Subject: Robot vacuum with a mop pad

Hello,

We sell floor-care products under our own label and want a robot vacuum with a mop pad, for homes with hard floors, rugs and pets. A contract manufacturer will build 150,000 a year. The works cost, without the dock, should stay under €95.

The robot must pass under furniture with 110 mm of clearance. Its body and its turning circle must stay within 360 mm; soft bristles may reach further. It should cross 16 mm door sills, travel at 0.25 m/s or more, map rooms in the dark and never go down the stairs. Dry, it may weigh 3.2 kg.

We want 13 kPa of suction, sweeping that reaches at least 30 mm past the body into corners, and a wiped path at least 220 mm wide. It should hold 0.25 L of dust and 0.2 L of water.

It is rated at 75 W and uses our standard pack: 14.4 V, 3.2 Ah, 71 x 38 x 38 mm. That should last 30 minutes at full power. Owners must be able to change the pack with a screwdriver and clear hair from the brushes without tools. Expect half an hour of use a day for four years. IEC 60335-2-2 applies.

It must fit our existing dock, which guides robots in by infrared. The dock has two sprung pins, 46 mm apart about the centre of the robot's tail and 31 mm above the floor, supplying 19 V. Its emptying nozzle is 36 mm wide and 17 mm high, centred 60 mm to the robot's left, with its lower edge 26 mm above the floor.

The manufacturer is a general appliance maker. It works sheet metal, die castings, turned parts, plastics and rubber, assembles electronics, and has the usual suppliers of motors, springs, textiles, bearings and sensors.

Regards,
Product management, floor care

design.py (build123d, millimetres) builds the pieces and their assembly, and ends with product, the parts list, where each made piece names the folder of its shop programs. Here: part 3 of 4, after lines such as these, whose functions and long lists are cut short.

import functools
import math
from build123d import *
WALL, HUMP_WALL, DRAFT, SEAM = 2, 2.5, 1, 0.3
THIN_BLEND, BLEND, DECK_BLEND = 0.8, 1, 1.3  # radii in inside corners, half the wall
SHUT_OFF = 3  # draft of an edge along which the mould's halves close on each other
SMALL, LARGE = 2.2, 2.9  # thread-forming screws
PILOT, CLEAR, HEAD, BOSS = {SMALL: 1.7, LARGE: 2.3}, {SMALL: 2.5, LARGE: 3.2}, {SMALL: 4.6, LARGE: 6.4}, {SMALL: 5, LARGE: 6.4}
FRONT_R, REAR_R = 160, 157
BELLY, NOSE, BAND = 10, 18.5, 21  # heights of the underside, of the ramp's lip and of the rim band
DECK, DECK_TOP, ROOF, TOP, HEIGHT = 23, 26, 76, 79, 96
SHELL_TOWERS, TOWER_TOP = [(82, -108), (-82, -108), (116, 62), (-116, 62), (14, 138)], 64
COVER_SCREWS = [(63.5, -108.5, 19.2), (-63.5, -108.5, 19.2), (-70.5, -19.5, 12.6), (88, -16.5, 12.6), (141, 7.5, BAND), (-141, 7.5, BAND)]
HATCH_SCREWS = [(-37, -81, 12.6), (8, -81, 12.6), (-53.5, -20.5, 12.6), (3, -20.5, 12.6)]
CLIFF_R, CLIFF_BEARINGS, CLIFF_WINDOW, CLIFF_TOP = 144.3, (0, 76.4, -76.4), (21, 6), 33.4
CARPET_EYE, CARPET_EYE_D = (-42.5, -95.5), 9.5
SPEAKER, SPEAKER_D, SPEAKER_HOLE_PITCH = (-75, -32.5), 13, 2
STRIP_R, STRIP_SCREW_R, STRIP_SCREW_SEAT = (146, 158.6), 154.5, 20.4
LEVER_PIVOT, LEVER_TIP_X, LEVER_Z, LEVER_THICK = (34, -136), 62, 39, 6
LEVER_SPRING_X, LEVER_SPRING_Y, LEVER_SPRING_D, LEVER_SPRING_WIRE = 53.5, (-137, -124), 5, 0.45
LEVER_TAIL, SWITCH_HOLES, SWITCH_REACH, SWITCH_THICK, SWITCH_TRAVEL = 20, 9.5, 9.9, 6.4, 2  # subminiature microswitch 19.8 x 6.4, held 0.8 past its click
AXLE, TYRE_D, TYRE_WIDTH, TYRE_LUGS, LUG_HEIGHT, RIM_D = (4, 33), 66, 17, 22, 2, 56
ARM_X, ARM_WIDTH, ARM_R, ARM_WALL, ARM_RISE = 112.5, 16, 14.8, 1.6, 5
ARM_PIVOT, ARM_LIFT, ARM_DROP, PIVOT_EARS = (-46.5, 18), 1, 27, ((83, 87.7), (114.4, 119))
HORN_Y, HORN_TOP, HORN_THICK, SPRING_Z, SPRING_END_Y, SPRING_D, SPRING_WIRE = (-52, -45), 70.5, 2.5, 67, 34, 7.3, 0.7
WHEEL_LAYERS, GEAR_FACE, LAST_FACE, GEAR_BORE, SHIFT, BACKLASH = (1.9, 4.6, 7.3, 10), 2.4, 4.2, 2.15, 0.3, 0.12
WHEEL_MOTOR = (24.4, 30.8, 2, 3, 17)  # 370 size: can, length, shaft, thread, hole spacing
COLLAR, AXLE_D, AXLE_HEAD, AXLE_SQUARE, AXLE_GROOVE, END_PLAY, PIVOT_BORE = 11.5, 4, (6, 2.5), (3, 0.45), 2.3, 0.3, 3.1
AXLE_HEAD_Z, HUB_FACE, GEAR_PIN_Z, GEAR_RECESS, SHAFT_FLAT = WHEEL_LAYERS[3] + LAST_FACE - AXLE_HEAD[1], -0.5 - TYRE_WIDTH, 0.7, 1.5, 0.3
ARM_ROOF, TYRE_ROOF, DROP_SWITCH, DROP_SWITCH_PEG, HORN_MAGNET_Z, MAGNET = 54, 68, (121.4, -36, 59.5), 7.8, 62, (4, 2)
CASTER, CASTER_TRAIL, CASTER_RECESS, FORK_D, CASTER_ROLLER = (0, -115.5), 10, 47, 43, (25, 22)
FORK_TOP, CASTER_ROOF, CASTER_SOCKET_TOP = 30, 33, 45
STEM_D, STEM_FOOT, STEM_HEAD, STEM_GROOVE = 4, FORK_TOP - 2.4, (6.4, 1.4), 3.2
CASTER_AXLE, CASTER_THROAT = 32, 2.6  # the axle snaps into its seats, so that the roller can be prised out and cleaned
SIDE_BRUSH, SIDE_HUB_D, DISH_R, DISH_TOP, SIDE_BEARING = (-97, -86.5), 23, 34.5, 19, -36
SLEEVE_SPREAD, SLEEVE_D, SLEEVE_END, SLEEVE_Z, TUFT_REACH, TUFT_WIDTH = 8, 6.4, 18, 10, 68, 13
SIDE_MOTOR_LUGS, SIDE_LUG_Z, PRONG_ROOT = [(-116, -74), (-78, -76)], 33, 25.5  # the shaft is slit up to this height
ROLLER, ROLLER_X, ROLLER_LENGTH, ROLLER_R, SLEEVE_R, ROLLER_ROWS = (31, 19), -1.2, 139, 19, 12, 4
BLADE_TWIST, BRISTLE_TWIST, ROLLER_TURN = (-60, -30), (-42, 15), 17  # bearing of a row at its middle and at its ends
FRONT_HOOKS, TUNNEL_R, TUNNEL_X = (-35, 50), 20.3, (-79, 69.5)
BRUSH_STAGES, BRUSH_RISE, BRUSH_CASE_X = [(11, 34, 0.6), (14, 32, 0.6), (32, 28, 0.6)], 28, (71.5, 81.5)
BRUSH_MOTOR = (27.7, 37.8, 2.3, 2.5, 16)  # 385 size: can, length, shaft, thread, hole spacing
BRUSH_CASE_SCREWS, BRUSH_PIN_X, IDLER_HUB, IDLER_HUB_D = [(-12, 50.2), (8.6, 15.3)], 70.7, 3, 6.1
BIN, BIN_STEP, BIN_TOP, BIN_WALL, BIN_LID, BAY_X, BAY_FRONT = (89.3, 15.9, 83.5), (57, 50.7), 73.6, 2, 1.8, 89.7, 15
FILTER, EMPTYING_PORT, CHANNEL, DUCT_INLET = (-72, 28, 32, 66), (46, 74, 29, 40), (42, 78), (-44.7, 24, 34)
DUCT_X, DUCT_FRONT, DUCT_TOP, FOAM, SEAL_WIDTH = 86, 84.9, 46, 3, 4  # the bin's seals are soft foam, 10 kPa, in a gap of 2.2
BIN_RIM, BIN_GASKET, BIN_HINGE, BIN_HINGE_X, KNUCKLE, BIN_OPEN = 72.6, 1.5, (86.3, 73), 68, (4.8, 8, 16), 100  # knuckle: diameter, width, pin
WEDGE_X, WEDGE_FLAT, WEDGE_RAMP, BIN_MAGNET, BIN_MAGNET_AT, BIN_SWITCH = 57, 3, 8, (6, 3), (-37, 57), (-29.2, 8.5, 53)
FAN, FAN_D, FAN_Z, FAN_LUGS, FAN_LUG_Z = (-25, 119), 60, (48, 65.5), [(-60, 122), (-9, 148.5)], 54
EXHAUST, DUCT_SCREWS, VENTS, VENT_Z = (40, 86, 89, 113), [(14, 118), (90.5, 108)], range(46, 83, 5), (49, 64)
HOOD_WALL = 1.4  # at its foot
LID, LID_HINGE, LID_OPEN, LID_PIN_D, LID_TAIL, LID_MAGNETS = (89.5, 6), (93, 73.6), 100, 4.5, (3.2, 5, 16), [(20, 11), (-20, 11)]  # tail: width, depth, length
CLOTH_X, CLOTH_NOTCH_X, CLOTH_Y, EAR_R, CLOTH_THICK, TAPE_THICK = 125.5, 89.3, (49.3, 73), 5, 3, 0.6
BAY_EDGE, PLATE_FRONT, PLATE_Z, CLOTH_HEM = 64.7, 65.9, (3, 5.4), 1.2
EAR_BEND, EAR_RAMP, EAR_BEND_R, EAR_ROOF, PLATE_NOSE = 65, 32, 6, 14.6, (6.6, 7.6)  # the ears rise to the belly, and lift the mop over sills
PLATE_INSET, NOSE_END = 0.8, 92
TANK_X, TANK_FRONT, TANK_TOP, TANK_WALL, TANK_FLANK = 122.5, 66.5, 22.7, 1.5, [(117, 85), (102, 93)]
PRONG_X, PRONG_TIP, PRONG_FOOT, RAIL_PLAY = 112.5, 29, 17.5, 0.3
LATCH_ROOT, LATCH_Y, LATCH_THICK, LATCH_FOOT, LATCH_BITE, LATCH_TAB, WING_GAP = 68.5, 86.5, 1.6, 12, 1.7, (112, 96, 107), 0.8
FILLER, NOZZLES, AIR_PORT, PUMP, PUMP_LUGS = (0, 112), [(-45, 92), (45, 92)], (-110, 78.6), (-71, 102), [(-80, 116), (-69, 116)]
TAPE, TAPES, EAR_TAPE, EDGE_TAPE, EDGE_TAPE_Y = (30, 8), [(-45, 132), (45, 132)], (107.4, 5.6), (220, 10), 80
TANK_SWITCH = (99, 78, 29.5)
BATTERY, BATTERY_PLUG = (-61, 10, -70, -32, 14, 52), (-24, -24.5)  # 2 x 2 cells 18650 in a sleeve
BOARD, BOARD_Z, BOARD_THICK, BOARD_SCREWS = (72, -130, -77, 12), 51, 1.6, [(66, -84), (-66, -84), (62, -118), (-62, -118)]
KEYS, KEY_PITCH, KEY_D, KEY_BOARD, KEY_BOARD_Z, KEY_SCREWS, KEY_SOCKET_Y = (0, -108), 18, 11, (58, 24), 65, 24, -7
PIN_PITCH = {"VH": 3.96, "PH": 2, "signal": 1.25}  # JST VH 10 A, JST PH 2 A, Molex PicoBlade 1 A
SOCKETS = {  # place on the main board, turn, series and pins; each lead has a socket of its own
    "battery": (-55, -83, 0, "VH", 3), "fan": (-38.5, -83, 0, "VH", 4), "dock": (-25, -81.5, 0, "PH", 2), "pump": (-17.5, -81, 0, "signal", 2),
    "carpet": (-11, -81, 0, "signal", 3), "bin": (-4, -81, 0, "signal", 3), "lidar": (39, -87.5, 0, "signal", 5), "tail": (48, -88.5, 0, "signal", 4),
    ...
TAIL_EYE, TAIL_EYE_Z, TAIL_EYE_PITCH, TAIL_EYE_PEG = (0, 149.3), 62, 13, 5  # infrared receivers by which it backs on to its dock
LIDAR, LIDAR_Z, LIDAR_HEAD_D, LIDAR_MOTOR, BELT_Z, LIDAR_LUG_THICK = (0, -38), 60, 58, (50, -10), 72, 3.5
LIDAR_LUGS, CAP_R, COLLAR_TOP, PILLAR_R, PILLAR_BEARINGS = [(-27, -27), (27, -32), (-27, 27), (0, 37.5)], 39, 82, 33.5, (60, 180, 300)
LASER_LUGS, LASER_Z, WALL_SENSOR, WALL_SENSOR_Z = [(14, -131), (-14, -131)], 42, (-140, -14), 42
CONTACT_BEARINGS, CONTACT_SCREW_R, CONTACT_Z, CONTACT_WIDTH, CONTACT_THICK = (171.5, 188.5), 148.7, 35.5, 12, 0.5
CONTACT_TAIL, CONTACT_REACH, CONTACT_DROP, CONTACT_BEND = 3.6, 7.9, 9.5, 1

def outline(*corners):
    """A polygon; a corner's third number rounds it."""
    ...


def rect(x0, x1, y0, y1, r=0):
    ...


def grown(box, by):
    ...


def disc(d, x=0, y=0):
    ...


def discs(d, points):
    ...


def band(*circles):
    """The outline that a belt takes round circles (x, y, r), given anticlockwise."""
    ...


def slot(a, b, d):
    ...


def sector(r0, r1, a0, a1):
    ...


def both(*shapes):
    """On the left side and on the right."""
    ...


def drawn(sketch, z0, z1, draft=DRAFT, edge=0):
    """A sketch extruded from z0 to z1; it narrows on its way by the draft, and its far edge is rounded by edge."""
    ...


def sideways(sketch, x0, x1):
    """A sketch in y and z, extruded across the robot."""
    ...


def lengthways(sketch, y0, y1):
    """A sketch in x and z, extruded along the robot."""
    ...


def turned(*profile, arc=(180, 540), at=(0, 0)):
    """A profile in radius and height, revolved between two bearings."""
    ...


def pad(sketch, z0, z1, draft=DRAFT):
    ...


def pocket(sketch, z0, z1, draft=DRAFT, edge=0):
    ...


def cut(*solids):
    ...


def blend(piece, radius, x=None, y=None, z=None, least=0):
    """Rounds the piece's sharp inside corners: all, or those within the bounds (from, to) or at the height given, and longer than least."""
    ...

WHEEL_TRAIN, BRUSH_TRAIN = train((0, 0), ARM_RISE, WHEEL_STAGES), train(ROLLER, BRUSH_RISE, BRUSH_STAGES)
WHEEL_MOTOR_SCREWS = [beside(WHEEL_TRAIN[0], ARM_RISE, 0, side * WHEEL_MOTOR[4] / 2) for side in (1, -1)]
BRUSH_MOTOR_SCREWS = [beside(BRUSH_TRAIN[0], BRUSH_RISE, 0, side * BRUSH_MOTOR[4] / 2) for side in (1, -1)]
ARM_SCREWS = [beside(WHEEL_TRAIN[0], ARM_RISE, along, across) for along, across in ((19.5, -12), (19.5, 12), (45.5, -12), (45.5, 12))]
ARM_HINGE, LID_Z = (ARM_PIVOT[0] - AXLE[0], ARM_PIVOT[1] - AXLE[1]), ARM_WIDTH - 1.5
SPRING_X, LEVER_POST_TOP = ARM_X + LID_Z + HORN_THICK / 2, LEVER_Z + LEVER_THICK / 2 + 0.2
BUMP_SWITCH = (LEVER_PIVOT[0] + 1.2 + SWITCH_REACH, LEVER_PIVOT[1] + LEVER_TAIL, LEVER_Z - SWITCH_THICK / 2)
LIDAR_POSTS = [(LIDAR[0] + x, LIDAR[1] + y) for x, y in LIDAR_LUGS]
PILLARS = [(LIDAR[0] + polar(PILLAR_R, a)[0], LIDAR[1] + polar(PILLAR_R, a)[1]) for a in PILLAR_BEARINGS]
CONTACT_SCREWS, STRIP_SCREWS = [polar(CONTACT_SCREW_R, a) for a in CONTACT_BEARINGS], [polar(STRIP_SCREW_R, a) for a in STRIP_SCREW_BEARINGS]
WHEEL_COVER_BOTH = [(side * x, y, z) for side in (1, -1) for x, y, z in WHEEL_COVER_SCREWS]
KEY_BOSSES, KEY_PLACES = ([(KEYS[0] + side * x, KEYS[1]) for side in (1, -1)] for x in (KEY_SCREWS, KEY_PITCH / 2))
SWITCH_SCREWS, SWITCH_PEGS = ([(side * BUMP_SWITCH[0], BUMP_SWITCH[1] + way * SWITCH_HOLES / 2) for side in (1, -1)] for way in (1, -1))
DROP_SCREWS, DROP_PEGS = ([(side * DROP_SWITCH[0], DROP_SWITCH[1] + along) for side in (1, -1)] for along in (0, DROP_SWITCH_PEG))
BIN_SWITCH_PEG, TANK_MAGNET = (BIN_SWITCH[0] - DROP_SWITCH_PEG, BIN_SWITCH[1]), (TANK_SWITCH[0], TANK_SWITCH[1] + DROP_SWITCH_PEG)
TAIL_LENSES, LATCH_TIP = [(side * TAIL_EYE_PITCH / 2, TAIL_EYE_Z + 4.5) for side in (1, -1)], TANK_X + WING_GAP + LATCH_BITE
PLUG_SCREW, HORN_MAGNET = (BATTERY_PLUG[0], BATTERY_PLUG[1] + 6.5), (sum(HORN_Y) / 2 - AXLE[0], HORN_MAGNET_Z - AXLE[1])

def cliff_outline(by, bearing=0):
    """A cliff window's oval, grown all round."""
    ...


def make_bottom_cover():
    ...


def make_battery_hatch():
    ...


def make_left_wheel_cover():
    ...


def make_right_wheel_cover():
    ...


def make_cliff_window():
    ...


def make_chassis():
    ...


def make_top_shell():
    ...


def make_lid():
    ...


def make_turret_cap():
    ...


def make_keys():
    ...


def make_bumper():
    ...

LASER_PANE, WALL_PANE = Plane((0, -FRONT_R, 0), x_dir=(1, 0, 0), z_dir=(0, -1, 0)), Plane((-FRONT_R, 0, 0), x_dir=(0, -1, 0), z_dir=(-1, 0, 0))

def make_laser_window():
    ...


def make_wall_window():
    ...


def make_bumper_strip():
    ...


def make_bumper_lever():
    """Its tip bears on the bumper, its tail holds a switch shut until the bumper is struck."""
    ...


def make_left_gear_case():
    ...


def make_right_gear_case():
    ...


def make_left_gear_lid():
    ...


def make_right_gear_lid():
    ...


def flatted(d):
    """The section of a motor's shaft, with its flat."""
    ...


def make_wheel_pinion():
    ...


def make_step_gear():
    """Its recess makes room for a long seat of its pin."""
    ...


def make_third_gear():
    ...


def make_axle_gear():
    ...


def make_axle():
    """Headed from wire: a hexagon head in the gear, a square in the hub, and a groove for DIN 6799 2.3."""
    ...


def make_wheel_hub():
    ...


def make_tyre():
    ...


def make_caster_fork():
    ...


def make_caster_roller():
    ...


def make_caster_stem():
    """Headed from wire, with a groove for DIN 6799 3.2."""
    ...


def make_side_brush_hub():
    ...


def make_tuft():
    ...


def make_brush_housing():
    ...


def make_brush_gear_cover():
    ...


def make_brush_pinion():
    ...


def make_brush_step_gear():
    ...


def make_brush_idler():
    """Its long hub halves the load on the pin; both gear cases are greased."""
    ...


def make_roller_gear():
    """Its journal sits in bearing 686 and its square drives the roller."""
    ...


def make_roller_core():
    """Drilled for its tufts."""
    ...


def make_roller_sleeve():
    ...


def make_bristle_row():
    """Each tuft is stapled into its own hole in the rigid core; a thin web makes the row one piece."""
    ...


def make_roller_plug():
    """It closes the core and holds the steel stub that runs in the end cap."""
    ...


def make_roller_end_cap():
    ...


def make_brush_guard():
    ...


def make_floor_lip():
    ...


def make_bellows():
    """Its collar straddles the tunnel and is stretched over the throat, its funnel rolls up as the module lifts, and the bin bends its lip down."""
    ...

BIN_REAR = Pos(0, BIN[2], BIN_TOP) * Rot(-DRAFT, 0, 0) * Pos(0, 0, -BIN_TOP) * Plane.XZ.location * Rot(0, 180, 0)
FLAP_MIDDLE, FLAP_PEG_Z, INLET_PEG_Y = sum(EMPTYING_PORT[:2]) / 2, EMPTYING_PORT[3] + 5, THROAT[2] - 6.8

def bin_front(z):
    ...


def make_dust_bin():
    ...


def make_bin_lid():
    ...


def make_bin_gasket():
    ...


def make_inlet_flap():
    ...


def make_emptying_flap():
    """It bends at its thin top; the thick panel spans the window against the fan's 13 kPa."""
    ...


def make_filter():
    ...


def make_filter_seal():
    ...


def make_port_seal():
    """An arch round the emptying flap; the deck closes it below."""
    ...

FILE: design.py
@functools.cache
def make_air_duct():
    """The bay's rear wall, the fan's inlet with its grille, and the channel through which the dock empties the bin."""
    (x, y), inside, behind, (left, right) = FAN, DUCT_TOP - HUMP_WALL, DUCT_FRONT + 3.6, CHANNEL
    plan = outline((x - 22, 86), (DUCT_X, 86), (DUCT_X, 101), (97, 101), (97, 160), (left - 2.3, 160), (left - 2.3, 125), (x, 125), (x - 22, y)) & disc(2 * REAR_R - 6)
    inlet = slot((x, 71), (x, y), 2 * (x - DUCT_INLET[0])).fuse(rect(x, DUCT_INLET[1], 75, behind + 1), rect(x, left - 2.3, behind, 122.7)) & rect(-99, 99, 75, 160)
    with BuildPart() as duct:
        pad(plan + disc(44.2, x, y), DECK_TOP, DUCT_TOP)
        pad(rect(-DUCT_X, DUCT_X, DUCT_FRONT, DUCT_FRONT + 3.3), DECK_TOP, BIN_TOP)
        # Notches for the bin's hinges
        pocket(both(rect(BIN_HINGE_X - KNUCKLE[2] / 2 - 1, BIN_HINGE_X + KNUCKLE[2] / 2 + 1, 80, 95)), BIN_TOP + 1, BIN_HINGE[1] - 3.8)
        pocket([inlet, rect(left, right, 80, 170)], DECK_TOP - 1, inside, SHUT_OFF)
        pad([rect(u - 1.2, u + 1.2, behind - 0.5, behind + 2.7) for u in range(-37, 20, 8)], inside, DECK_TOP)
        pocket(outline((right + 2.3, behind), (DUCT_X - 2.5, behind), (DUCT_X - 2.5, 103.3), (94.7, 103.3), (94.7, 160), (right + 2.3, 160)) & disc(2 * (REAR_R - 3 - HUMP_WALL)), DECK_TOP - 1, inside)
        blend(duct, BLEND, z=(DECK_TOP, DUCT_TOP))
        pocket([disc(30, x, y), *discs(CLEAR[LARGE], DUCT_SCREWS)], inside - 1, DUCT_TOP + 1, 0)
    return duct.part


def make_exhaust_hood():
    (x0, x1, y0, y1), w = EXHAUST, HOOD_WALL
    with BuildPart() as hood:
        pad(outline((6, y0), (x1, y0, 12), (x1, 160), (x0, 160), (x0, y1, 3), (6, y1)) & disc(2 * REAR_R - 6.4), DUCT_TOP, FAN_Z[1] + 2.3)
        pad([slot(DUCT_SCREWS[0], (DUCT_SCREWS[0][0], y1 - 1), 8) & rect(0, 99, y1 - 1, 160), slot(DUCT_SCREWS[1], (x1 - 1, DUCT_SCREWS[1][1]), 8) & rect(x1 - 1, 99, 0, 160)], DUCT_TOP, DUCT_TOP + 2, 0)
        pocket(outline((0, y0 + w), (x1 - w, y0 + w, 12 - w), (x1 - w, 170), (x0 + w, 170), (x0 + w, y1 - w, 3 + w), (0, y1 - w)), DUCT_TOP - 1, FAN_Z[1] + 0.3, SHUT_OFF)
        blend(hood, BLEND, z=FAN_Z[1] + 0.3)
        pocket(discs(CLEAR[LARGE], DUCT_SCREWS), DUCT_TOP - 1, DUCT_TOP + 3, 0)
    return hood.part


def make_exhaust_foam():
    x0, x1, top = EXHAUST[0] + HOOD_WALL + 0.1, EXHAUST[1] - HOOD_WALL - 0.1, FAN_Z[1] + 0.3
    lean = (top - DUCT_TOP) * math.tan(math.radians(SHUT_OFF))
    with BuildPart() as foam:
        pad(outline((x0, DUCT_TOP, 1), (x1, DUCT_TOP, 1), (x1 - lean, top, 1), (x0 + lean, top, 1)), 0, 10, 0)
    return foam.part


def make_fan_gasket():
    with BuildPart() as gasket:
        pad(disc(43) - disc(31), 0, FOAM, 0)
    return gasket.part


def make_battery_pad():
    with BuildPart() as foam:
        pad(rect(-22, 22, -8, 8, 3), 0, FOAM, 0)
    return foam.part


# Tank and mop

def tank_outline(by):
    """Its rear corners are set in, to leave the latches room."""
    (x0, y0), (x1, y1) = TANK_FLANK
    side = [(x0 + by, TANK_FRONT - by, 4 + by), (x0 + by, y0 + 0.6 * by, 4 + by), (x1 + by, y1 + 0.6 * by, 2 - by), (x1 + by, 200)]
    plan = (outline(*side, *((-x, *rest) for x, *rest in side[::-1])) & disc(2 * (REAR_R - 1 + by))).face()
    return plan.fillet_2d(4 + by, plan.vertices().sort_by(Axis.Y)[-2:])


def mop_outline(front, by, tip=0):
    """The mop laid flat, with its ears reaching to tip."""
    x, notch, r = CLOTH_X + by, CLOTH_NOTCH_X - by, EAR_R + by
    return outline((-x, tip, r), (-notch, tip, r), (-notch, front), (notch, front), (notch, tip, r), (x, tip, r), (x, 200), (-x, 200)) & disc(2 * (REAR_R + by))


# The frame of the ears' ramp, with its origin on the plate's underside where the bend ends, and the length of the cloth beyond it
EAR = Pos(0, EAR_BEND, CLOTH_THICK + EAR_BEND_R) * Rot(-EAR_RAMP, 0, 0) * Pos(0, 0, -EAR_BEND_R)
EAR_LENGTH = ((EAR * Pos(0, 0, -CLOTH_THICK)).position.Y - CLOTH_Y[0]) / math.cos(math.radians(EAR_RAMP))

TAPE_PLACES = [Pos(*p, PLATE_Z[0]) for p in TAPES] + [EAR * Pos(side * EAR_TAPE[0], -EAR_TAPE[1]) for side in (1, -1)]


def mop_layer(z0, z1, front, by):
    """A sheet of the mop's outline whose two ears turn up."""
    x, notch, length, centre = CLOTH_X + by, CLOTH_NOTCH_X - by, EAR_LENGTH + by, CLOTH_THICK + EAR_BEND_R
    with BuildPart() as sheet:
        pad(mop_outline(front, by) & rect(-200, 200, EAR_BEND, 200), z0, z1, 0)
        add(both(sideways(Pos(EAR_BEND, centre) * sector(centre - z1, centre - z0, -EAR_RAMP, 0), notch, x)))
        ear = outline((notch, 0), (notch, -length, EAR_R + by), (x, -length, EAR_R + by), (x, 0))
        add(both(EAR * drawn(ear, z0 - PLATE_Z[0], z1 - PLATE_Z[0], 0)))
    return sheet.part


def plate_nose(low, x0, x1):
    """The plate's edge between the ears is a ramp too, whose lip lies at low."""
    high = PLATE_NOSE[1]
    return sideways(outline((PLATE_FRONT, low), (CLOTH_Y[1], PLATE_Z[0]), (CLOTH_Y[1] + 0.5, PLATE_Z[1]), (TANK_FRONT + 3.2, high), (PLATE_FRONT, high)), x0, x1)


@functools.cache
def make_water_tank():
    """Holds 0.24 L above the mop plate."""
    under, t, (tab_x, tab_y, tab_end), middle = TANK_TOP - TANK_WALL, LATCH_THICK, LATCH_TAB, (PRONG_X + TANK_X) / 2
    # A prong guides the tank, and its shoulder stops it. Behind it a blade carries a square barb, and ends in a tab that a finger presses inward and pulls
    prong = outline((PRONG_X - 4, TANK_FRONT + 1), (PRONG_X - 4, BAY_EDGE + 0.2), (PRONG_X, BAY_EDGE + 0.2), (PRONG_X, PRONG_TIP + 9), (middle - 1.5, PRONG_TIP, 1), (middle + 1.5, PRONG_TIP, 1), (TANK_X, PRONG_TIP + 9), (TANK_X, LATCH_ROOT + 2),
                    (TANK_X - t, LATCH_ROOT + 2), (TANK_X - t, LATCH_ROOT, BLEND), (TANK_FLANK[0][0] - 1.6, LATCH_ROOT), (TANK_FLANK[0][0] - 3, TANK_FRONT + 1))
    blade = outline((TANK_X, TANK_FRONT), (TANK_X, LATCH_Y - 7.5), (LATCH_TIP, LATCH_Y - 0.8), (LATCH_TIP, LATCH_Y), (TANK_X, LATCH_Y), (TANK_X, LATCH_Y + 2.3), (tab_x, tab_y), (tab_x, tab_end - 2.2), (tab_x + 2.2, tab_end - 1.7),
                    (tab_x + 1, tab_end), (tab_x - t, tab_end), (tab_x - t, tab_y - 0.9), (TANK_X - t, LATCH_Y + 1.4), (TANK_X - t, TANK_FRONT))
    with BuildPart() as tank:
        pad(tank_outline(0), under, PLATE_Z[1])
        pad(tank_outline(0).fuse(*both(prong, blade)), under, TANK_TOP, 0)
        pad(both(prong), under, PRONG_FOOT, 0.6)
        pad(both(blade), under, LATCH_FOOT, 0.6)
        pocket(both(outline((PRONG_X + 1.7, TANK_FRONT), (PRONG_X + 1.7, PRONG_TIP + 9.3), (middle, PRONG_TIP + 2.5, 1), (TANK_X - 1.7, PRONG_TIP + 9.3), (TANK_X - 1.7, TANK_FRONT))), PRONG_FOOT - 1, under, 0.6, THIN_BLEND)
        pocket(tank_outline(-TANK_WALL - 0.3), PLATE_Z[1], under, edge=BLEND)
        # Baffles, and the wells of the filler and the magnet
        pad([rect(x - 0.8, x + 0.8, 82, 122) for x in (-70, -25, 25, 70)], under, PLATE_Z[1])
        pad([Pos(*FILLER) * band((0, 0, 13.5), (0, 20, 7.5)), disc(MAGNET[0] + 3, *TANK_MAGNET)], under, under - 1.8, 0)
        blend(tank, THIN_BLEND, x=(-71, 71), y=(81, 140), z=under)
        cut(plate_nose(0, -NOSE_END, NOSE_END))
        pocket(Pos(*FILLER) * band((0, 0, 12), (0, 20, 6)), under - 0.3, TANK_TOP, 0)
        pocket(disc(MAGNET[0] + 0.1, *TANK_MAGNET), TANK_TOP - MAGNET[1], TANK_TOP, 0)
        pocket([disc(16, *FILLER), disc(2, *AIR_PORT)], under - 3, TANK_TOP, 0)
    return tank.part


def tape_outline(size, by=0):
    return rect(*grown((-size[0] / 2, size[0] / 2, -size[1] / 2, size[1] / 2), by), 2 + by)


@functools.cache
def make_mop_plate():
    (low, high), notch = PLATE_Z, CLOTH_NOTCH_X
    with BuildPart() as plate:
        add([mop_layer(low, high, CLOTH_Y[1], -PLATE_INSET), plate_nose(PLATE_NOSE[0], -notch, notch), *both(plate_nose(low, notch, NOSE_END))])
        # A tongue that locates the tank for welding
        pad((tank_outline(-TANK_WALL - 0.45) - tank_outline(-TANK_WALL - 1.6)) & rect(-200, 200, CLOTH_Y[1] + 1, 200), high, high + 1.5, 0)
        # The tapes and the nozzles are let in, so that the whole plate bears on the cloth
        cut([Solid.extrude(at * Pos(0, -0.4, 2 * TAPE_THICK) * tape_outline(TAPE, 0.7), (0, 0, -3)) for at in TAPE_PLACES])
        pocket([Pos(0, EDGE_TAPE_Y) * tape_outline(EDGE_TAPE, 0.3), *discs(8, NOZZLES)], 0, low + 2 * TAPE_THICK, 0)
        pocket(discs(5, NOZZLES), 0, 10, 0)
    return plate.part


def make_mop_cloth():
    return mop_layer(0, CLOTH_THICK, CLOTH_Y[1] + CLOTH_HEM, -CLOTH_HEM)


def make_cloth_hem():
    """The overlock seam round the cloth's edge."""
    with BuildPart() as hem:
        add(mop_layer(0, CLOTH_THICK, CLOTH_Y[1], 0))
        cut(mop_layer(-0.5, CLOTH_THICK + 0.5, CLOTH_Y[1] + CLOTH_HEM, -CLOTH_HEM))
    return hem.part


def bead(r, z):
    """A ring that snaps behind a hole's edge at z; it strips off its mould."""
    return turned((r - 0.3, z), (r + 0.35, z - 0.1), (r + 0.35, z - 0.35), (r - 0.3, z - 1))


def filler_plug_blank():
    with BuildPart() as plug:
        add(turned((0, 1.6), (8.2, 1.6), (8.2, -2.6), (7.5, -4), (6.2, -4), (6.1, 0), (0, 0)))
        pad(band((0, 0, 11.5), (0, 14, 4)), 0, 1.6, 0)
    return plug.part


def make_filler_plug():
    with BuildPart() as plug:
        add([filler_plug_blank(), bead(8.2, -TANK_WALL)])
    return plug.part


def drip_nozzle_blank():
    """Its fine bore holds the water back until the pump lets air in."""
    tip = PLATE_Z[0] - PLATE_Z[1]
    return turned((0.4, tip), (2.3, tip), (2.65, tip + 0.5), (2.65, 0), (4, 0), (4, 1), (1.2, 1), (1.1, tip + 1), (0.4, tip + 0.6))


def make_drip_nozzle():
    with BuildPart() as nozzle:
        add([drip_nozzle_blank(), bead(2.65, PLATE_Z[0] + 2 * TAPE_THICK - PLATE_Z[1])])
    return nozzle.part


def air_port_blank():
    """Its flange sits under the deck, and its lip is bent by the tank's roof round the air hole."""
    seat, lip = DECK + 1.5 - DECK_TOP, TANK_TOP - 0.5 - DECK_TOP
    return turned((2.9, lip), (3.4, lip), (3.5, seat - 1), (4.5, seat - 1), (4.5, seat), (2.15, seat), (2.15, 1.2), (1.6, 1.8), (1.5, 7), (0.8, 7), (0.9, seat - 1), (2.6, seat - 1))


def make_air_port():
    with BuildPart() as port:
        add([air_port_blank(), UPWARD * bead(2.15, 0)])
    return port.part


def make_tape(size):
    with BuildPart() as tape:
        pad(tape_outline(size), 0, TAPE_THICK, 0)
    return tape.part


# Boards and contacts

def board_corners():
    x, front, rear, corner = BOARD
    return [(-x, rear), (-x, front + corner), (corner - x, front), (x - corner, front), (x, front + corner), (x, rear)]


def make_main_board():
    with BuildPart() as board:
        pad(outline(*board_corners()) - discs(CLEAR[LARGE], BOARD_SCREWS), 0, BOARD_THICK, 0)
    return board.part


def make_key_board():
    with BuildPart() as board:
        pad(rect(-KEY_BOARD[0] / 2, KEY_BOARD[0] / 2, -KEY_BOARD[1] / 2, KEY_BOARD[1] / 2) - discs(2.7, [(-KEY_SCREWS, 0), (KEY_SCREWS, 0)]), 0, BOARD_THICK, 0)
    return board.part


def make_charging_contact():
    t, r, y = CONTACT_THICK, CONTACT_BEND, -CONTACT_REACH
    with BuildPart() as contact:
        add(sideways(outline((CONTACT_TAIL, 0), (CONTACT_TAIL, t), (y, t, r + t), (y, -CONTACT_DROP), (y + t, -CONTACT_DROP), (y + t, 0, r)), -CONTACT_WIDTH / 2, CONTACT_WIDTH / 2))
        pocket(disc(CLEAR[SMALL]), -1, 1, 0)
    return contact.part


# Springs and bought parts

def coil(outer, wire, length):
    with BuildPart() as spring:
        pad(disc(outer) - disc(outer - 2 * wire), 0, length, 0)
    return spring.part


def make_suspension_spring():
    return coil(SPRING_D, SPRING_WIRE, SPRING_END_Y - HORN_Y[1])


def make_bumper_spring():
    return coil(LEVER_SPRING_D, LEVER_SPRING_WIRE, LEVER_SPRING_Y[1] - LEVER_SPRING_Y[0])


@functools.cache
def make_screw(d, length, tapping=True):
    head, height = {SMALL: (4.2, 1.8), LARGE: (5.5, 2.4), 2.5: (5, 2.1), 3: (5.6, 2.4)}[d]
    tip = ((0.1 * d, -length), (d / 2, 0.8 * d - length)) if tapping else ((0.38 * d, -length), (d / 2, 0.12 * d - length))
    with BuildPart() as screw:
        add(turned((0, -length), *tip, (d / 2, 0), (head / 2, 0), (head / 2, height, height * 0.45), (0, height)))
        pocket([rect(-0.3 * head, 0.3 * head, -0.3, 0.3), rect(-0.3, 0.3, -0.3 * head, 0.3 * head)], height * 0.45, height, 0)
    return screw.part


@functools.cache
def make_pin(d, length):
    with BuildPart() as pin:
        add(turned((0, 0), (0.4 * d, 0), (d / 2, 0.1 * d), (d / 2, length - 0.1 * d), (0.4 * d, length), (0, length)))
    return pin.part


def make_ring(bore, outside, width):
    with BuildPart() as ring:
        pad(disc(outside) - disc(bore), 0, width, 0)
    return ring.part


def make_e_clip(groove, outside):
    with BuildPart() as clip:
        pad(disc(outside).cut(disc(groove), outline((0.42 * groove, 0), (0.42 * groove, groove / 2), (0.6 * groove, outside), (-0.6 * groove, outside), (-0.42 * groove, groove / 2), (-0.42 * groove, 0))), 0, 0.6, 0)
    return clip.part


def make_motor_can(size, bush):
    d, length, shaft, thread, spacing = size
    with BuildPart() as can:
        add(turned((shaft / 2 + 0.03, -length), (d / 2, -length, 0.5), (d / 2, 0, 1), (bush / 2, 0), (bush / 2, 1.5), (shaft / 2 + 0.03, 1.5)))
        pocket(discs(thread, [(0, spacing / 2), (0, -spacing / 2)]), 0, -4, 0)
    return can.part


def make_motor_shaft(size, out, magnet):
    _, length, shaft, _, _ = size
    with BuildPart() as rotor:
        pad(disc(shaft), -length - 1.4, 1.7, 0)
        pad(flatted(shaft), 1.7, out, 0)
        pad(disc(magnet), -length - 1.2, -length - (3.2 if magnet > 6 else 1.8), 0)
    return rotor.part


def make_encoder_board():
    z = -WHEEL_MOTOR[1]
    with BuildPart() as board:
        pad(disc(22) - disc(4), z, z - 1, 0)
        pad([rect(-2, 2, -8, -6), rect(-4, 4, 6, 10)], z - 1, z - 3, 0)
    return board.part


def make_side_gearmotor():
    lugs = [(x - SIDE_BRUSH[0], y - SIDE_BRUSH[1]) for x, y in SIDE_MOTOR_LUGS]
    with BuildPart() as unit:
        pad(slot((0, 0), (-2.5, 2.5), 26.6), DECK_TOP + 0.5, SIDE_LUG_Z + 4, 0)
        pad([slot((0, 0), p, 6.5) for p in lugs], SIDE_LUG_Z, SIDE_LUG_Z + 2, 0)
        add(turned((0, SIDE_LUG_Z + 4), (12.2, SIDE_LUG_Z + 4), (12.2, 62, 1), (3, 62), (3, 63.5), (0, 63.5), at=(-2.5, 2.5)))
        pocket(discs(CLEAR[SMALL], lugs), 0, 70, 0)
        cut(turned((0, 0), (3.05, 0), (3.05, 29.9), (9, 29.9), (9, 33.1), (0, 33.1)))
    return unit.part


def make_side_shaft():
    with BuildPart() as shaft:
        add(turned((0, BAND + 0.05), (3, BAND + 0.05), (3, 30), (8.8, 30), (8.8, 33), (0, 33)))
        pad(rect(-2.5, 2.5, -2.5, 2.5, 0.4), SLEEVE_Z + 1.5, BAND + 0.1, 0)
        add(sideways(outline((-2.4, 14.6), (2.4, 14.6), (3, 15.9), (2.4, 16.45), (-2.4, 16.45), (-3, 15.9)), -1.4, 1.4))
        pocket(rect(-3.5, 3.5, -0.9, 0.9), 0, PRONG_ROOT, 0)
    return shaft.part


def make_fan_housing():
    (low, high), r, lugs = FAN_Z, FAN_D / 2, [(x - FAN[0], y - FAN[1]) for x, y in FAN_LUGS]
    y0, y1, end = EXHAUST[2] + WALL + 0.5 - FAN[1], EXHAUST[3] - WALL - 0.5 - FAN[1], 9 - FAN[0]
    with BuildPart() as fan:
        add(turned((0, low), (r, low, 3), (r, high, 5), (18, high), (18, high + 6), (0, high + 6)))
        add(sideways(outline((y0, low), (y1, low), (y1, high, BLEND), (y0, high, BLEND)), 0, end))
        pad(rect(end - 3, end, y0, y1), DUCT_TOP + 0.1, low, 0)
        pad([slot((0, 0), p, 8) for p in lugs], FAN_LUG_Z, FAN_LUG_Z + 2.5, 0)
        pad(rect(-12, 12, -11, 11, 3), high + 6, high + 8.5, 0)
        pad(rect(-19, -11, -5, 5), high + 4, high + 10, 0)
        pocket(disc(FAN_D - 6) + rect(0, end + 1, y0 + 1.8, y1 - 1.5), low + 2, high - 3, 0)
        cut(turned((0, 0), (14, 0), (14, high - 3), (1.55, high - 3), (1.55, high + 0.9), (10, high + 0.9), (10, high + 5.1), (0, high + 5.1)))
        pocket(discs(CLEAR[LARGE], lugs), 0, 80, 0)
    return fan.part


def make_fan_impeller():
    low, high = FAN_Z
    with BuildPart() as impeller:
        add(turned((0, low + 6), (2.5, low + 6), (7, high - 5), (23, high - 5), (23, high - 3.6), (1.5, high - 3.6), (1.5, high + 1), (9.7, high + 1), (9.7, high + 5), (0, high + 5)))
        pad([Rot(0, 0, a) * outline((10, 0), (10.6, -0.6), (20.5, 9.4), (20, 10.2)) for a in range(0, 360, 40)], low + 3, high - 4.5, 0)
    return impeller.part


def make_lidar_base():
    with BuildPart() as base:
        pad(band((0, 0, 32), (*LIDAR_MOTOR, 14)), LIDAR_Z, BELT_Z - 4, 0)
        pad([slot((0, 0), p, 8) for p in LIDAR_LUGS], LIDAR_Z, LIDAR_Z + LIDAR_LUG_THICK, 0)
        pad(disc(24, *LIDAR_MOTOR), LIDAR_Z - 17, LIDAR_Z, 0)
        pocket(discs(CLEAR[LARGE], LIDAR_LUGS), 0, 80, 0)
        cut(turned((0, 62), (12, 62), (12, 64.2), (10.05, 64.2), (10.05, 70), (0, 70)), turned((0, 50), (5, 50), (5, 58.2), (1.05, 58.2), (1.05, 70), (0, 70), at=LIDAR_MOTOR))
    return base.part


BELT_D, HEAD_PULLEY_R, MOTOR_PULLEY_R = 1.6, 27.5, 5


def make_lidar_head():
    r, z = LIDAR_HEAD_D / 2, BELT_Z
    with BuildPart() as head:
        add(turned((0, 62.1), (11.8, 62.1), (11.8, 64.1), (10, 64.1), (10, z - 3.5), (r, z - 3.5), (r, z - 1.5), (HEAD_PULLEY_R, z - 1), (HEAD_PULLEY_R, z + 1), (r, z + 1.5), (r, HEIGHT - 4, 2), (0, HEIGHT - 4)))
        cut([lengthways(disc(d, x, 86.5), -r - 1, 7 - r) for x, d in ((-10, 5), (9, 7))])
    return head.part


def make_lidar_pulley():
    r, z = MOTOR_PULLEY_R, BELT_Z
    with BuildPart() as pulley:
        add(turned((0, 50.1), (4.8, 50.1), (4.8, 58.1), (1, 58.1), (1, z - 2.5), (r + 1.5, z - 2.5), (r + 1.5, z - 1.5), (r, z - 1), (r, z + 1), (r + 1.5, z + 1.5), (r + 1.5, z + 2.5), (0, z + 2.5)))
    return pulley.part


def make_lidar_belt():
    path = band((0, 0, HEAD_PULLEY_R + BELT_D / 2), (*LIDAR_MOTOR, MOTOR_PULLEY_R + BELT_D / 2)).outer_wire()
    with BuildPart() as belt:
        add(Solid.sweep(Face(Wire.make_circle(BELT_D / 2, Plane(path @ 0, z_dir=path % 0))), path))
    return belt.part


def make_battery():
    x0, x1, y0, y1, z0, z1 = BATTERY
    with BuildPart() as pack:
        add(sideways(rect(y0, y1, z0, z1, 9.4), x0, x1))
    return pack.part


def make_battery_plug():
    with BuildPart() as plug:
        pad(rect(-12, 12, -3.5, 3.5, 0.5), DECK, DECK - 8, 0)
        lug = (PLUG_SCREW[0] - BATTERY_PLUG[0], PLUG_SCREW[1] - BATTERY_PLUG[1])
        pad(slot((0, 0), lug, 6) - disc(CLEAR[SMALL], *lug), DECK, DECK - 1.5, 0)
    return plug.part


def make_microswitch():
    with BuildPart() as switch:
        pad(rect(-9.9, 9.9, -2.9, 7.3, 0.4), 0, SWITCH_THICK, 0)
        pocket(discs(2.35, [(-SWITCH_HOLES / 2, 0), (SWITCH_HOLES / 2, 0)]), 0, SWITCH_THICK, 0)
        pocket([rect(-1.05, 1.05, 3, 8) + rect(-1.85, 1.85, 2, 3 + SWITCH_TRAVEL)], 1.35, SWITCH_THICK - 1.35, 0)
    return switch.part


def make_switch_actuator():
    with BuildPart() as actuator:
        pad(rect(-1.8, 1.8, 2, 3).fuse(rect(-1, 1, 2.5, SWITCH_REACH - 0.2), rect(-2, 2, SWITCH_REACH - 0.4, SWITCH_REACH)), 1.4, SWITCH_THICK - 1.4, 0)
    return actuator.part


def make_drop_switch():
    """It senses a magnet: the horn's when a wheel hangs free, the bin's or the tank's when that is in."""
    with BuildPart() as switch:
        pad(rect(-2.9, 2.9, 4.5, 11, 0.5), -3, 2, 0)
        pad(slot((0, 0), (0, 6), 5) - disc(CLEAR[SMALL]), 0, 2, 0)
        pocket(disc(2.35, 0, DROP_SWITCH_PEG), -3, 0.2, 0)
    return switch.part


def make_magnet(size=MAGNET):
    with BuildPart() as magnet:
        pad(disc(size[0]), 0, size[1], 0)
    return magnet.part


def make_cliff_sensor():
    with BuildPart() as sensor:
        pad(Pos(0, CLIFF_R) * cliff_outline(1.14), 0, CLIFF_TOP - DECK - 1.2)
        pocket(discs(4.5, [(-5, 0), (5, 0)]), 0, 2, 0)
    return sensor.part


def make_carpet_sensor():
    with BuildPart() as sensor:
        add(turned((0, 13.5), (4.6, 13.5, 0.4), (4.6, DECK), (0, DECK)))
    return sensor.part


def make_obstacle_laser():
    with BuildPart() as module:
        pad(rect(-24, 24, -148, -135, 2), LASER_Z, LASER_Z + 17, 0)
        pad([slot(p, (p[0], -138), 6.5) for p in LASER_LUGS], LASER_Z, LASER_Z + 2, 0)
        pocket(discs(CLEAR[SMALL], LASER_LUGS), 0, 70, 0)
        cut([lengthways(disc(d, x, LASER_Z + 9), -150, -146) for x, d in ((-18, 5), (-9, 4), (0, 8), (9, 4), (18, 5))])
    return module.part


def make_wall_sensor():
    with BuildPart() as sensor:
        pad(rect(-11, -4, -6, 6, 1), 0, 11, 0)
        pad(slot((0, 0), (-6, 0), 6) - disc(CLEAR[SMALL]), 0, 2, 0)
        cut([sideways(disc(3.5, y, 6), -12, -9.5) for y in (-2.8, 2.8)])
    return sensor.part


def make_tail_eye():
    with BuildPart() as module:
        pad(rect(-10, 10, -3.3, 3.3, 1), TAIL_EYE_Z, TAIL_EYE_Z + 9, 0)
        pocket(rect(-2.5, 2.5, -4, 4), TAIL_EYE_Z + 2, TOP, 0)
        pocket(disc(CLEAR[SMALL]), 0, TOP, 0)
        pocket(rect(TAIL_EYE_PEG - 1.2, TAIL_EYE_PEG + 1.2, -0.8, 0.8), TAIL_EYE_Z, TAIL_EYE_Z + 1.7, 0)
        cut([lengthways(disc(4.5, x, z), 2, 4) for x, z in TAIL_LENSES])
    return module.part


def make_speaker():
    with BuildPart() as speaker:
        add(turned((0, 0.8), (4.8, 0.8), (4.8, 0), (SPEAKER_D / 2, 0), (SPEAKER_D / 2, 2.5), (4, 2.5), (4, 4.5), (0, 4.5)))
    return speaker.part


def make_pump():
    lugs = [(x - PUMP[0], y - PUMP[1]) for x, y in PUMP_LUGS]
    with BuildPart() as pump:
        add(sideways(rect(-10, 10, DECK_TOP, DECK_TOP + 13, 5), -17, 17))
        add(sideways(disc(3, 0, DECK_TOP + 9), -22, -16))
        pad([slot(p, (p[0], 5), 6) for p in lugs], SIDE_LUG_Z, SIDE_LUG_Z + 2, 0)
        pocket(discs(CLEAR[SMALL], lugs), 0, 70, 0)
    return pump.part


# Placing

SIDES, ACROSS, UPWARD = (1, -1), Plane.YZ.location, Rot(180, 0, 0)
WIRES = [f"{colour} rubber" for colour in ("red", "black", "yellow", "white", "blue")]


def on_arm(side, w, centre=(0, 0, 0)):
    """A round piece on the left arm or the right, w outward from the case's inner face; centre is (x, y, turn) in the arm's frame."""
    place = Pos(side * (ARM_X + w), AXLE[0] + centre[0], AXLE[1] + centre[1]) * ACROSS
    turn = centre[2] if len(centre) > 2 else 0
    return place * Rot(0, 0, turn) if side > 0 else place * UPWARD * Rot(0, 0, -turn)


def on_brush(x, centre=(0, 0)):
    return Pos(x, *centre[:2]) * ACROSS * Rot(0, 0, centre[2] if len(centre) > 2 else 0)


def from_below(x, y, z):
    return Pos(x, y, z) * UPWARD


def bundle(d, finishes, starts, corners, across=Vector(0, 1), end="frame"):
    """Wires side by side, in straight runs between rounded corners. They fan out to their terminals, and the last bend flexes if they end on a moving body."""
    points, count, stations = [Vector(p) for p in corners], len(finishes), []
    spread, fanned = (pitch / 2 / math.sin(math.pi / count) if count > 1 else 0 for pitch in (1.06 * d, d + 1.5))
    runs, radius = [(b - a).normalized() for a, b in zip(points, points[1:])], max(3.05 * d + spread, 5)
    clock = sorted((360 * k / count for k in range(count)), key=lambda a: abs(180 - a))
    starts = starts or [points[0] + (across * fanned).rotate(Axis((0, 0, 0), runs[0]), a) for a in clock]
    for corner, before, after in zip(points[1:], runs, runs[1:]):
        angle = before.get_angle(after)
        reach, swung = radius * math.tan(math.radians(angle) / 2), across.rotate(Axis((0, 0, 0), before.cross(after)), angle)
        for station in ((corner - before * reach, before, across * spread), (corner + after * reach, after, swung * spread)):
            if min((station[0] - p).length for p in (points[0], points[-1])) > 4 and not (stations and (station[0] - stations[-1][0]).length < 0.5):
                stations.append(station)
        across = swung
    stations = [("frame", *s) for s in stations[: None if end == "frame" else -2]] + [(end, points[-1], runs[-1], across * fanned)]
    ways = [[("frame", start, runs[0]), *((body, p + u.rotate(Axis((0, 0, 0), way), a), way) for body, p, way, u in stations)] for start, a in zip(starts, clock)]
    return [{"d": d, "finish": finish, "through": [[body, [round(v, 2) for v in p], [round(v, 3) for v in run]] for body, p, run in way]} for finish, way in zip(finishes, ways)]


def lead(name, d, rise, *corners, pins=None, aside=0, end="frame"):
    """A wire from each pin of a socket; the bundle leaves it upward."""
    x, y, turn, series, ways = SOCKETS[name]
    row, foot, pins = Vector(1, 0).rotate(Axis.Z, turn), Vector(x, y, BOARD_Z + BOARD_THICK), pins or range(ways)
    starts, middle = [foot + row * (pin - (ways - 1) / 2) * PIN_PITCH[series] for pin in pins], foot + row * aside
    return bundle(d, [WIRES[pin] for pin in pins], starts, [middle, (middle.X, middle.Y, rise), *corners], row, end)


def down_to(x, y, z0, z1):
    return (x, y, z0), (x, y, z1)


def copies(name, count):
    return [f"{name}-{k}" for k in range(1, count + 1)]


def of_side(k, *names):
    """The left side's copies (k = 0) or the right side's; a name comes with its number of copies a side."""
    return [f"{name}-{k * count + n}" for name, count in ((n, 1) if isinstance(n, str) else n for n in names) for n in range(1, count + 1)]


if __name__ == "__main__":
    wheel_at, roller_at = HUB_FACE + TYRE_WIDTH / 2, on_brush(ROLLER_X, (*ROLLER, ROLLER_TURN))
    roller_end = ROLLER_X - ROLLER_LENGTH / 2 - 0.6
    side_brush_at = Pos(*SIDE_BRUSH) * Rot(0, 0, SIDE_BEARING)
    step_gear, wheel_pinion, third_gear, axle_gear, axle = make_step_gear(), make_wheel_pinion(), make_third_gear(), make_axle_gear(), make_axle()
    wheel_hub, tyre, lever, switch, tuft, bristles = make_wheel_hub(), make_tyre(), make_bumper_lever(), make_microswitch(), make_tuft(), make_bristle_row()
    wheel_motor, wheel_rotor, encoder = make_motor_can(WHEEL_MOTOR, 6.4), make_motor_shaft(WHEEL_MOTOR, 8, 9), make_encoder_board()
    outer_ring, inner_ring, axle_clip = make_ring(5.7, 9, 4), make_ring(4, 5.6, 4), make_e_clip(AXLE_GROOVE, 6)
    suspension_spring, bumper_spring, contact = make_suspension_spring(), make_bumper_spring(), make_charging_contact()
    cliff_window, cliff_sensor, nozzle, tape, actuator = make_cliff_window(), make_cliff_sensor(), make_drip_nozzle(), make_tape(TAPE), make_switch_actuator()
    magnet, drop_switch, edge_tape = make_magnet(), make_drop_switch(), make_tape(EDGE_TAPE)
    assembly = Compound(children=[
        Location() * make_chassis(),  # Chassis-1
        Location() * make_bottom_cover(),  # Bottom cover-1
        Location() * make_left_wheel_cover(),  # Left wheel cover-1
        Location() * make_right_wheel_cover(),  # Right wheel cover-1
        Location() * make_battery_hatch(),  # Battery hatch-1
        *[from_below(*s) * make_screw(LARGE, 9.5) for s in COVER_SCREWS],  # Cover screw
        *[from_below(*s) * make_screw(SMALL, 9.5) for s in WHEEL_COVER_BOTH],  # Wheel cover screw
        *[from_below(*s) * make_screw(SMALL, 9.5) for s in HATCH_SCREWS],  # Hatch screw
        *[Rot(0, 0, a) * Pos(0, -CLIFF_R, DECK) * cliff_window for a in CLIFF_BEARINGS],  # Cliff window
        *[Rot(0, 0, a) * Pos(0, -CLIFF_R, DECK + 1.2) * cliff_sensor for a in CLIFF_BEARINGS],  # Cliff sensor
        Pos(*CARPET_EYE) * make_carpet_sensor(),  # Carpet sensor-1
        Pos(*SPEAKER, BELLY + WALL) * make_speaker(),  # Speaker-1
        Location() * make_top_shell(),  # Top shell-1
        *[from_below(*p, TOWER_TOP - 2) * make_screw(LARGE, 9.5) for p in SHELL_TOWERS],  # Shell screw
        Location() * make_lid(),  # Lid-1
        *[Pos(*p, ROOF) * magnet for p in LID_MAGNETS],  # Lid magnet
        *[Pos(*p, ROOF - MAGNET[1]) * magnet for p in LID_MAGNETS],  # Chassis magnet
        Pos(*LIDAR) * make_turret_cap(),  # Turret cap-1
        *[from_below(*p, COLLAR_TOP - WALL) * make_screw(SMALL, 9.5) for p in PILLARS],  # Cap screw
        Pos(*KEYS) * make_keys(),  # Keys-1
        Pos(*KEYS, KEY_BOARD_Z) * make_key_board(),  # Key board-1
        *[from_below(*p, KEY_BOARD_Z) * make_screw(SMALL, 6.5) for p in KEY_BOSSES],  # Key board screw
        Location() * make_bumper(),  # Bumper-1
        Location() * make_bumper_strip(),  # Bumper strip-1
        *[from_below(*p, STRIP_SCREW_SEAT) * make_screw(SMALL, 9.5) for p in STRIP_SCREWS],  # Strip screw
        LASER_PANE.location * make_laser_window(),  # Laser window-1
        WALL_PANE.location * make_wall_window(),  # Wall window-1
        *[Pos(side * LEVER_PIVOT[0], LEVER_PIVOT[1], LEVER_Z) * Rot(0, 90 - 90 * side, 0) * lever for side in SIDES],  # Bumper lever
        *[Pos(side * LEVER_PIVOT[0], LEVER_PIVOT[1], LEVER_POST_TOP) * make_ring(2.7, 6, 0.5) for side in SIDES],  # Lever washer
        *[Pos(side * LEVER_PIVOT[0], LEVER_PIVOT[1], LEVER_POST_TOP + 0.5) * make_screw(SMALL, 9.5) for side in SIDES],  # Lever screw
        *[Pos(side * LEVER_SPRING_X, LEVER_SPRING_Y[0], LEVER_Z) * Rot(-90, 0, 0) * bumper_spring for side in SIDES],  # Bumper spring
        *[Pos(side * BUMP_SWITCH[0], *BUMP_SWITCH[1:]) * Rot(0, 0, 90 * side) * switch for side in SIDES],  # Bumper switch
        *[Pos(side * BUMP_SWITCH[0], *BUMP_SWITCH[1:]) * Rot(0, 0, 90 * side) * actuator for side in SIDES],  # Bumper switch actuator
        *[Pos(*p, BUMP_SWITCH[2] + SWITCH_THICK) * make_screw(SMALL, 13) for p in SWITCH_SCREWS],  # Switch screw
        *[Pos(*p, DROP_SWITCH[2]) * drop_switch for p in DROP_SCREWS],  # Drop switch
        *[Pos(*p, DROP_SWITCH[2] + 2) * make_screw(SMALL, 6.5) for p in DROP_SCREWS],  # Drop switch screw
        *[on_arm(side, LID_Z, HORN_MAGNET) * magnet for side in SIDES],  # Horn magnet
        Pos(ARM_X, *AXLE) * ACROSS * make_left_gear_case(),  # Left gear case-1
        Pos(-ARM_X, *AXLE) * ACROSS * make_right_gear_case(),  # Right gear case-1
        Pos(ARM_X, *AXLE) * ACROSS * make_left_gear_lid(),  # Left gear lid-1
        Pos(-ARM_X, *AXLE) * ACROSS * make_right_gear_lid(),  # Right gear lid-1
        *[on_arm(side, ARM_WIDTH, p) * make_screw(SMALL, 9.5) for side in SIDES for p in ARM_SCREWS],  # Gear lid screw
        *[on_arm(side, 0, WHEEL_TRAIN[0]) * wheel_motor for side in SIDES],  # Wheel motor
        *[on_arm(side, 0, WHEEL_TRAIN[0]) * wheel_rotor for side in SIDES],  # Wheel motor rotor
        *[on_arm(side, 0, WHEEL_TRAIN[0]) * encoder for side in SIDES],  # Wheel encoder
        *[on_arm(side, ARM_WALL, p) * make_screw(3, 5, False) for side in SIDES for p in WHEEL_MOTOR_SCREWS],  # Wheel motor screw
        *[on_arm(side, WHEEL_LAYERS[0], WHEEL_TRAIN[0]) * wheel_pinion for side in SIDES],  # Wheel pinion
        *[on_arm(side, WHEEL_LAYERS[0], WHEEL_TRAIN[1]) * step_gear for side in SIDES],  # First gear
        *[on_arm(side, WHEEL_LAYERS[1], WHEEL_TRAIN[2]) * step_gear for side in SIDES],  # Second gear
        *[on_arm(side, WHEEL_LAYERS[2], WHEEL_TRAIN[3]) * third_gear for side in SIDES],  # Third gear
        *[on_arm(side, 0, WHEEL_TRAIN[4]) * axle_gear for side in SIDES],  # Axle gear
        *[on_arm(side, GEAR_PIN_Z, p) * make_pin(2, 16) for side in SIDES for p in WHEEL_TRAIN[1:4]],  # Gear pin
        *[on_arm(side, 0, WHEEL_TRAIN[4]) * axle for side in SIDES],  # Axle
        *[on_arm(side, w) * outer_ring for side in SIDES for w in (ARM_WALL - 4, -COLLAR)],  # Axle bearing outer ring
        *[on_arm(side, w) * inner_ring for side in SIDES for w in (ARM_WALL - 4, -COLLAR)],  # Axle bearing inner ring
        *[on_arm(side, wheel_at, WHEEL_TRAIN[4]) * wheel_hub for side in SIDES],  # Wheel hub
        *[on_arm(side, wheel_at, WHEEL_TRAIN[4]) * tyre for side in SIDES],  # Tyre
        *[on_arm(side, HUB_FACE - END_PLAY - 0.62) * axle_clip for side in SIDES],  # Axle clip

        *[on_arm(side, PIVOT_EARS[0][0] + 0.3 - ARM_X, ARM_HINGE) * make_pin(3, 35) for side in SIDES],  # Pivot pin
        *[Pos(side * SPRING_X, HORN_Y[1], SPRING_Z) * Rot(-90, 0, 0) * suspension_spring for side in SIDES],  # Suspension spring
        Pos(*CASTER) * make_caster_fork(),  # Caster fork-1
        Pos(0, CASTER[1] + CASTER_TRAIL, CASTER_ROLLER[0] / 2) * ACROSS * make_caster_roller(),  # Caster roller-1
        Pos(-CASTER_AXLE / 2, CASTER[1] + CASTER_TRAIL, CASTER_ROLLER[0] / 2) * ACROSS * make_pin(3, CASTER_AXLE),  # Caster axle-1
        Pos(*CASTER) * make_caster_stem(),  # Caster stem-1
        Pos(*CASTER, CASTER_SOCKET_TOP + END_PLAY + 0.02) * make_e_clip(STEM_GROOVE, 7),  # Caster clip-1
        Pos(*SIDE_BRUSH) * make_side_gearmotor(),  # Side gearmotor-1
        side_brush_at * make_side_shaft(),  # Side gearmotor shaft-1
        *[Pos(*p, SIDE_LUG_Z + 2) * make_screw(SMALL, 9.5) for p in SIDE_MOTOR_LUGS],  # Side gearmotor screw
        side_brush_at * make_side_brush_hub(),  # Side brush hub-1
        *[side_brush_at * Pos(side * SLEEVE_SPREAD, -SLEEVE_END, SLEEVE_Z) * tuft for side in SIDES],  # Bristle tuft
        Location() * make_brush_housing(),  # Brush housing-1
        on_brush(BRUSH_CASE_X[1]) * make_brush_gear_cover(),  # Brush gear cover-1
        *[on_brush(BRUSH_CASE_X[1] + 1.5, p) * make_screw(SMALL, 9.5) for p in BRUSH_CASE_SCREWS],  # Brush cover screw
        on_brush(TUNNEL_X[1], BRUSH_TRAIN[0]) * make_motor_can(BRUSH_MOTOR, 10),  # Brush motor-1
        on_brush(TUNNEL_X[1], BRUSH_TRAIN[0]) * make_motor_shaft(BRUSH_MOTOR, 10, 5),  # Brush motor rotor-1
        *[on_brush(BRUSH_CASE_X[0], p) * make_screw(2.5, 5, False) for p in BRUSH_MOTOR_SCREWS],  # Brush motor screw
        on_brush(BRUSH_CASE_X[0] + 1.4, BRUSH_TRAIN[0]) * make_brush_pinion(),  # Brush pinion-1
        on_brush(BRUSH_CASE_X[0] + 1.7, BRUSH_TRAIN[1]) * make_brush_step_gear(),  # Brush step gear-1
        on_brush(BRUSH_CASE_X[0] + 5.7, BRUSH_TRAIN[2]) * make_brush_idler(),  # Brush idler-1
        on_brush(BRUSH_CASE_X[0] + 5.7, BRUSH_TRAIN[3]) * make_roller_gear(),  # Roller gear-1
        *[on_brush(BRUSH_PIN_X, p) * make_pin(2, 12) for p in BRUSH_TRAIN[1:3]],  # Brush gear pin
        on_brush(BRUSH_CASE_X[0] - 1, ROLLER) * make_ring(8.2, 13, 5),  # Roller bearing outer ring-1
        on_brush(BRUSH_CASE_X[0] - 1, ROLLER) * make_ring(6, 8.1, 5),  # Roller bearing inner ring-1
        roller_at * make_roller_core(),  # Roller core-1
        roller_at * make_roller_sleeve(),  # Roller sleeve-1
        *[roller_at * Rot(0, 0, k * 360 / ROLLER_ROWS) * bristles for k in range(ROLLER_ROWS)],  # Bristle row
        on_brush(roller_end, ROLLER) * make_roller_plug(),  # Roller plug-1
        on_brush(roller_end - 7, ROLLER) * make_pin(3, 12),  # Roller stub-1
        on_brush(TUNNEL_X[0] + 0.4) * make_roller_end_cap(),  # Roller end cap-1
        Location() * make_brush_guard(),  # Brush guard-1
        Location() * make_floor_lip(),  # Floor lip-1
        Location() * make_bellows(),  # Bellows-1
        Location() * make_dust_bin(),  # Dust bin-1
        Location() * make_bin_lid(),  # Bin lid-1
        Pos(0, 0, BIN_TOP - BIN_GASKET) * make_bin_gasket(),  # Bin gasket-1
        *[Pos(side * BIN_HINGE_X - KNUCKLE[2] / 2, *BIN_HINGE) * ACROSS * make_pin(2, KNUCKLE[2]) for side in SIDES],  # Bin hinge pin
        Pos(BIN_MAGNET_AT[0], bin_front(BIN_MAGNET_AT[1]) + BIN_WALL + 0.15, BIN_MAGNET_AT[1]) * Rot(-90, 0, 0) * make_magnet(BIN_MAGNET),  # Bin magnet-1
        Pos(*BIN_SWITCH) * Rot(0, 0, 90) * drop_switch,  # Bin switch-1
        Pos(*TANK_SWITCH) * drop_switch,  # Tank switch-1
        *[Pos(x, y, z + 2) * make_screw(SMALL, 6.5) for x, y, z in (BIN_SWITCH, TANK_SWITCH)],  # Hall switch screw
        Pos(0, INLET_PEG_Y, BIN_STEP[1] + BIN_WALL) * make_inlet_flap(),  # Inlet flap-1
        BIN_REAR * Pos(-FLAP_MIDDLE, FLAP_PEG_Z) * make_emptying_flap(),  # Emptying flap-1
        BIN_REAR * Pos(-FLAP_MIDDLE, FLAP_PEG_Z) * make_port_seal(),  # Port seal-1
        BIN_REAR * make_filter(),  # Filter-1
        BIN_REAR * make_filter_seal(),  # Filter seal-1
        Location() * make_air_duct(),  # Air duct-1
        Location() * make_exhaust_hood(),  # Exhaust hood-1
        Pos(0, EXHAUST[3] + 12) * Plane.XZ.location * make_exhaust_foam(),  # Exhaust foam-1
        *[Pos(*p, DUCT_TOP + 2) * make_screw(LARGE, 13) for p in DUCT_SCREWS],  # Duct screw
        Pos(*FAN, DUCT_TOP) * make_fan_gasket(),  # Fan gasket-1
        Pos(*FAN) * make_fan_housing(),  # Fan housing-1
        Pos(*FAN) * make_fan_impeller(),  # Fan impeller-1
        *[Pos(*p, FAN_LUG_Z + 2.5) * make_screw(LARGE, 9.5) for p in FAN_LUGS],  # Fan screw
        Location() * make_water_tank(),  # Water tank-1
        Location() * make_mop_plate(),  # Mop plate-1
        Pos(*FILLER, TANK_TOP - TANK_WALL - 0.3) * make_filler_plug(),  # Filler plug-1
        *[Pos(*p, PLATE_Z[1]) * nozzle for p in NOZZLES],  # Drip nozzle
        Pos(*TANK_MAGNET, TANK_TOP - MAGNET[1]) * magnet,  # Tank magnet-1
        *[at * Pos(0, 0, TAPE_THICK) * tape for at in TAPE_PLACES],  # Hook tape
        *[at * tape for at in TAPE_PLACES],  # Loop tape
        Pos(0, EDGE_TAPE_Y, PLATE_Z[0] + TAPE_THICK) * edge_tape,  # Edge hook tape-1
        Pos(0, EDGE_TAPE_Y, PLATE_Z[0]) * edge_tape,  # Edge loop tape-1
        Location() * make_mop_cloth(),  # Mop cloth-1
        Location() * make_cloth_hem(),  # Cloth hem-1
        Pos(*AIR_PORT, DECK_TOP) * make_air_port(),  # Air port-1
        Pos(*PUMP) * make_pump(),  # Pump-1
        *[Pos(*p, SIDE_LUG_Z + 2) * make_screw(SMALL, 9.5) for p in PUMP_LUGS],  # Pump screw
        Location() * make_battery(),  # Battery-1
        Pos(sum(BATTERY[:2]) / 2, sum(BATTERY[2:4]) / 2, BELLY + WALL) * make_battery_pad(),  # Battery pad-1
        Pos(*BATTERY_PLUG) * make_battery_plug(),  # Battery plug-1
        from_below(*PLUG_SCREW, DECK - 1.5) * make_screw(SMALL, 6.5),  # Battery plug screw-1
        Pos(0, 0, BOARD_Z) * make_main_board(),  # Main board-1
        *[Pos(*p, BOARD_Z + BOARD_THICK) * make_screw(LARGE, 9.5) for p in BOARD_SCREWS],  # Board screw
        Pos(*LIDAR) * make_lidar_base(),  # Lidar base-1
        Pos(*LIDAR) * make_lidar_head(),  # Lidar head-1
        Pos(LIDAR[0] + LIDAR_MOTOR[0], LIDAR[1] + LIDAR_MOTOR[1]) * make_lidar_pulley(),  # Lidar motor rotor-1
        Pos(*LIDAR, BELT_Z) * make_lidar_belt(),  # Lidar belt-1
        *[Pos(*p, LIDAR_Z + LIDAR_LUG_THICK) * make_screw(LARGE, 9.5) for p in LIDAR_POSTS],  # Lidar screw
        Location() * make_obstacle_laser(),  # Obstacle laser-1
        *[Pos(*p, LASER_Z + 2) * make_screw(SMALL, 9.5) for p in LASER_LUGS],  # Laser screw
        Pos(*WALL_SENSOR, WALL_SENSOR_Z) * make_wall_sensor(),  # Wall sensor-1
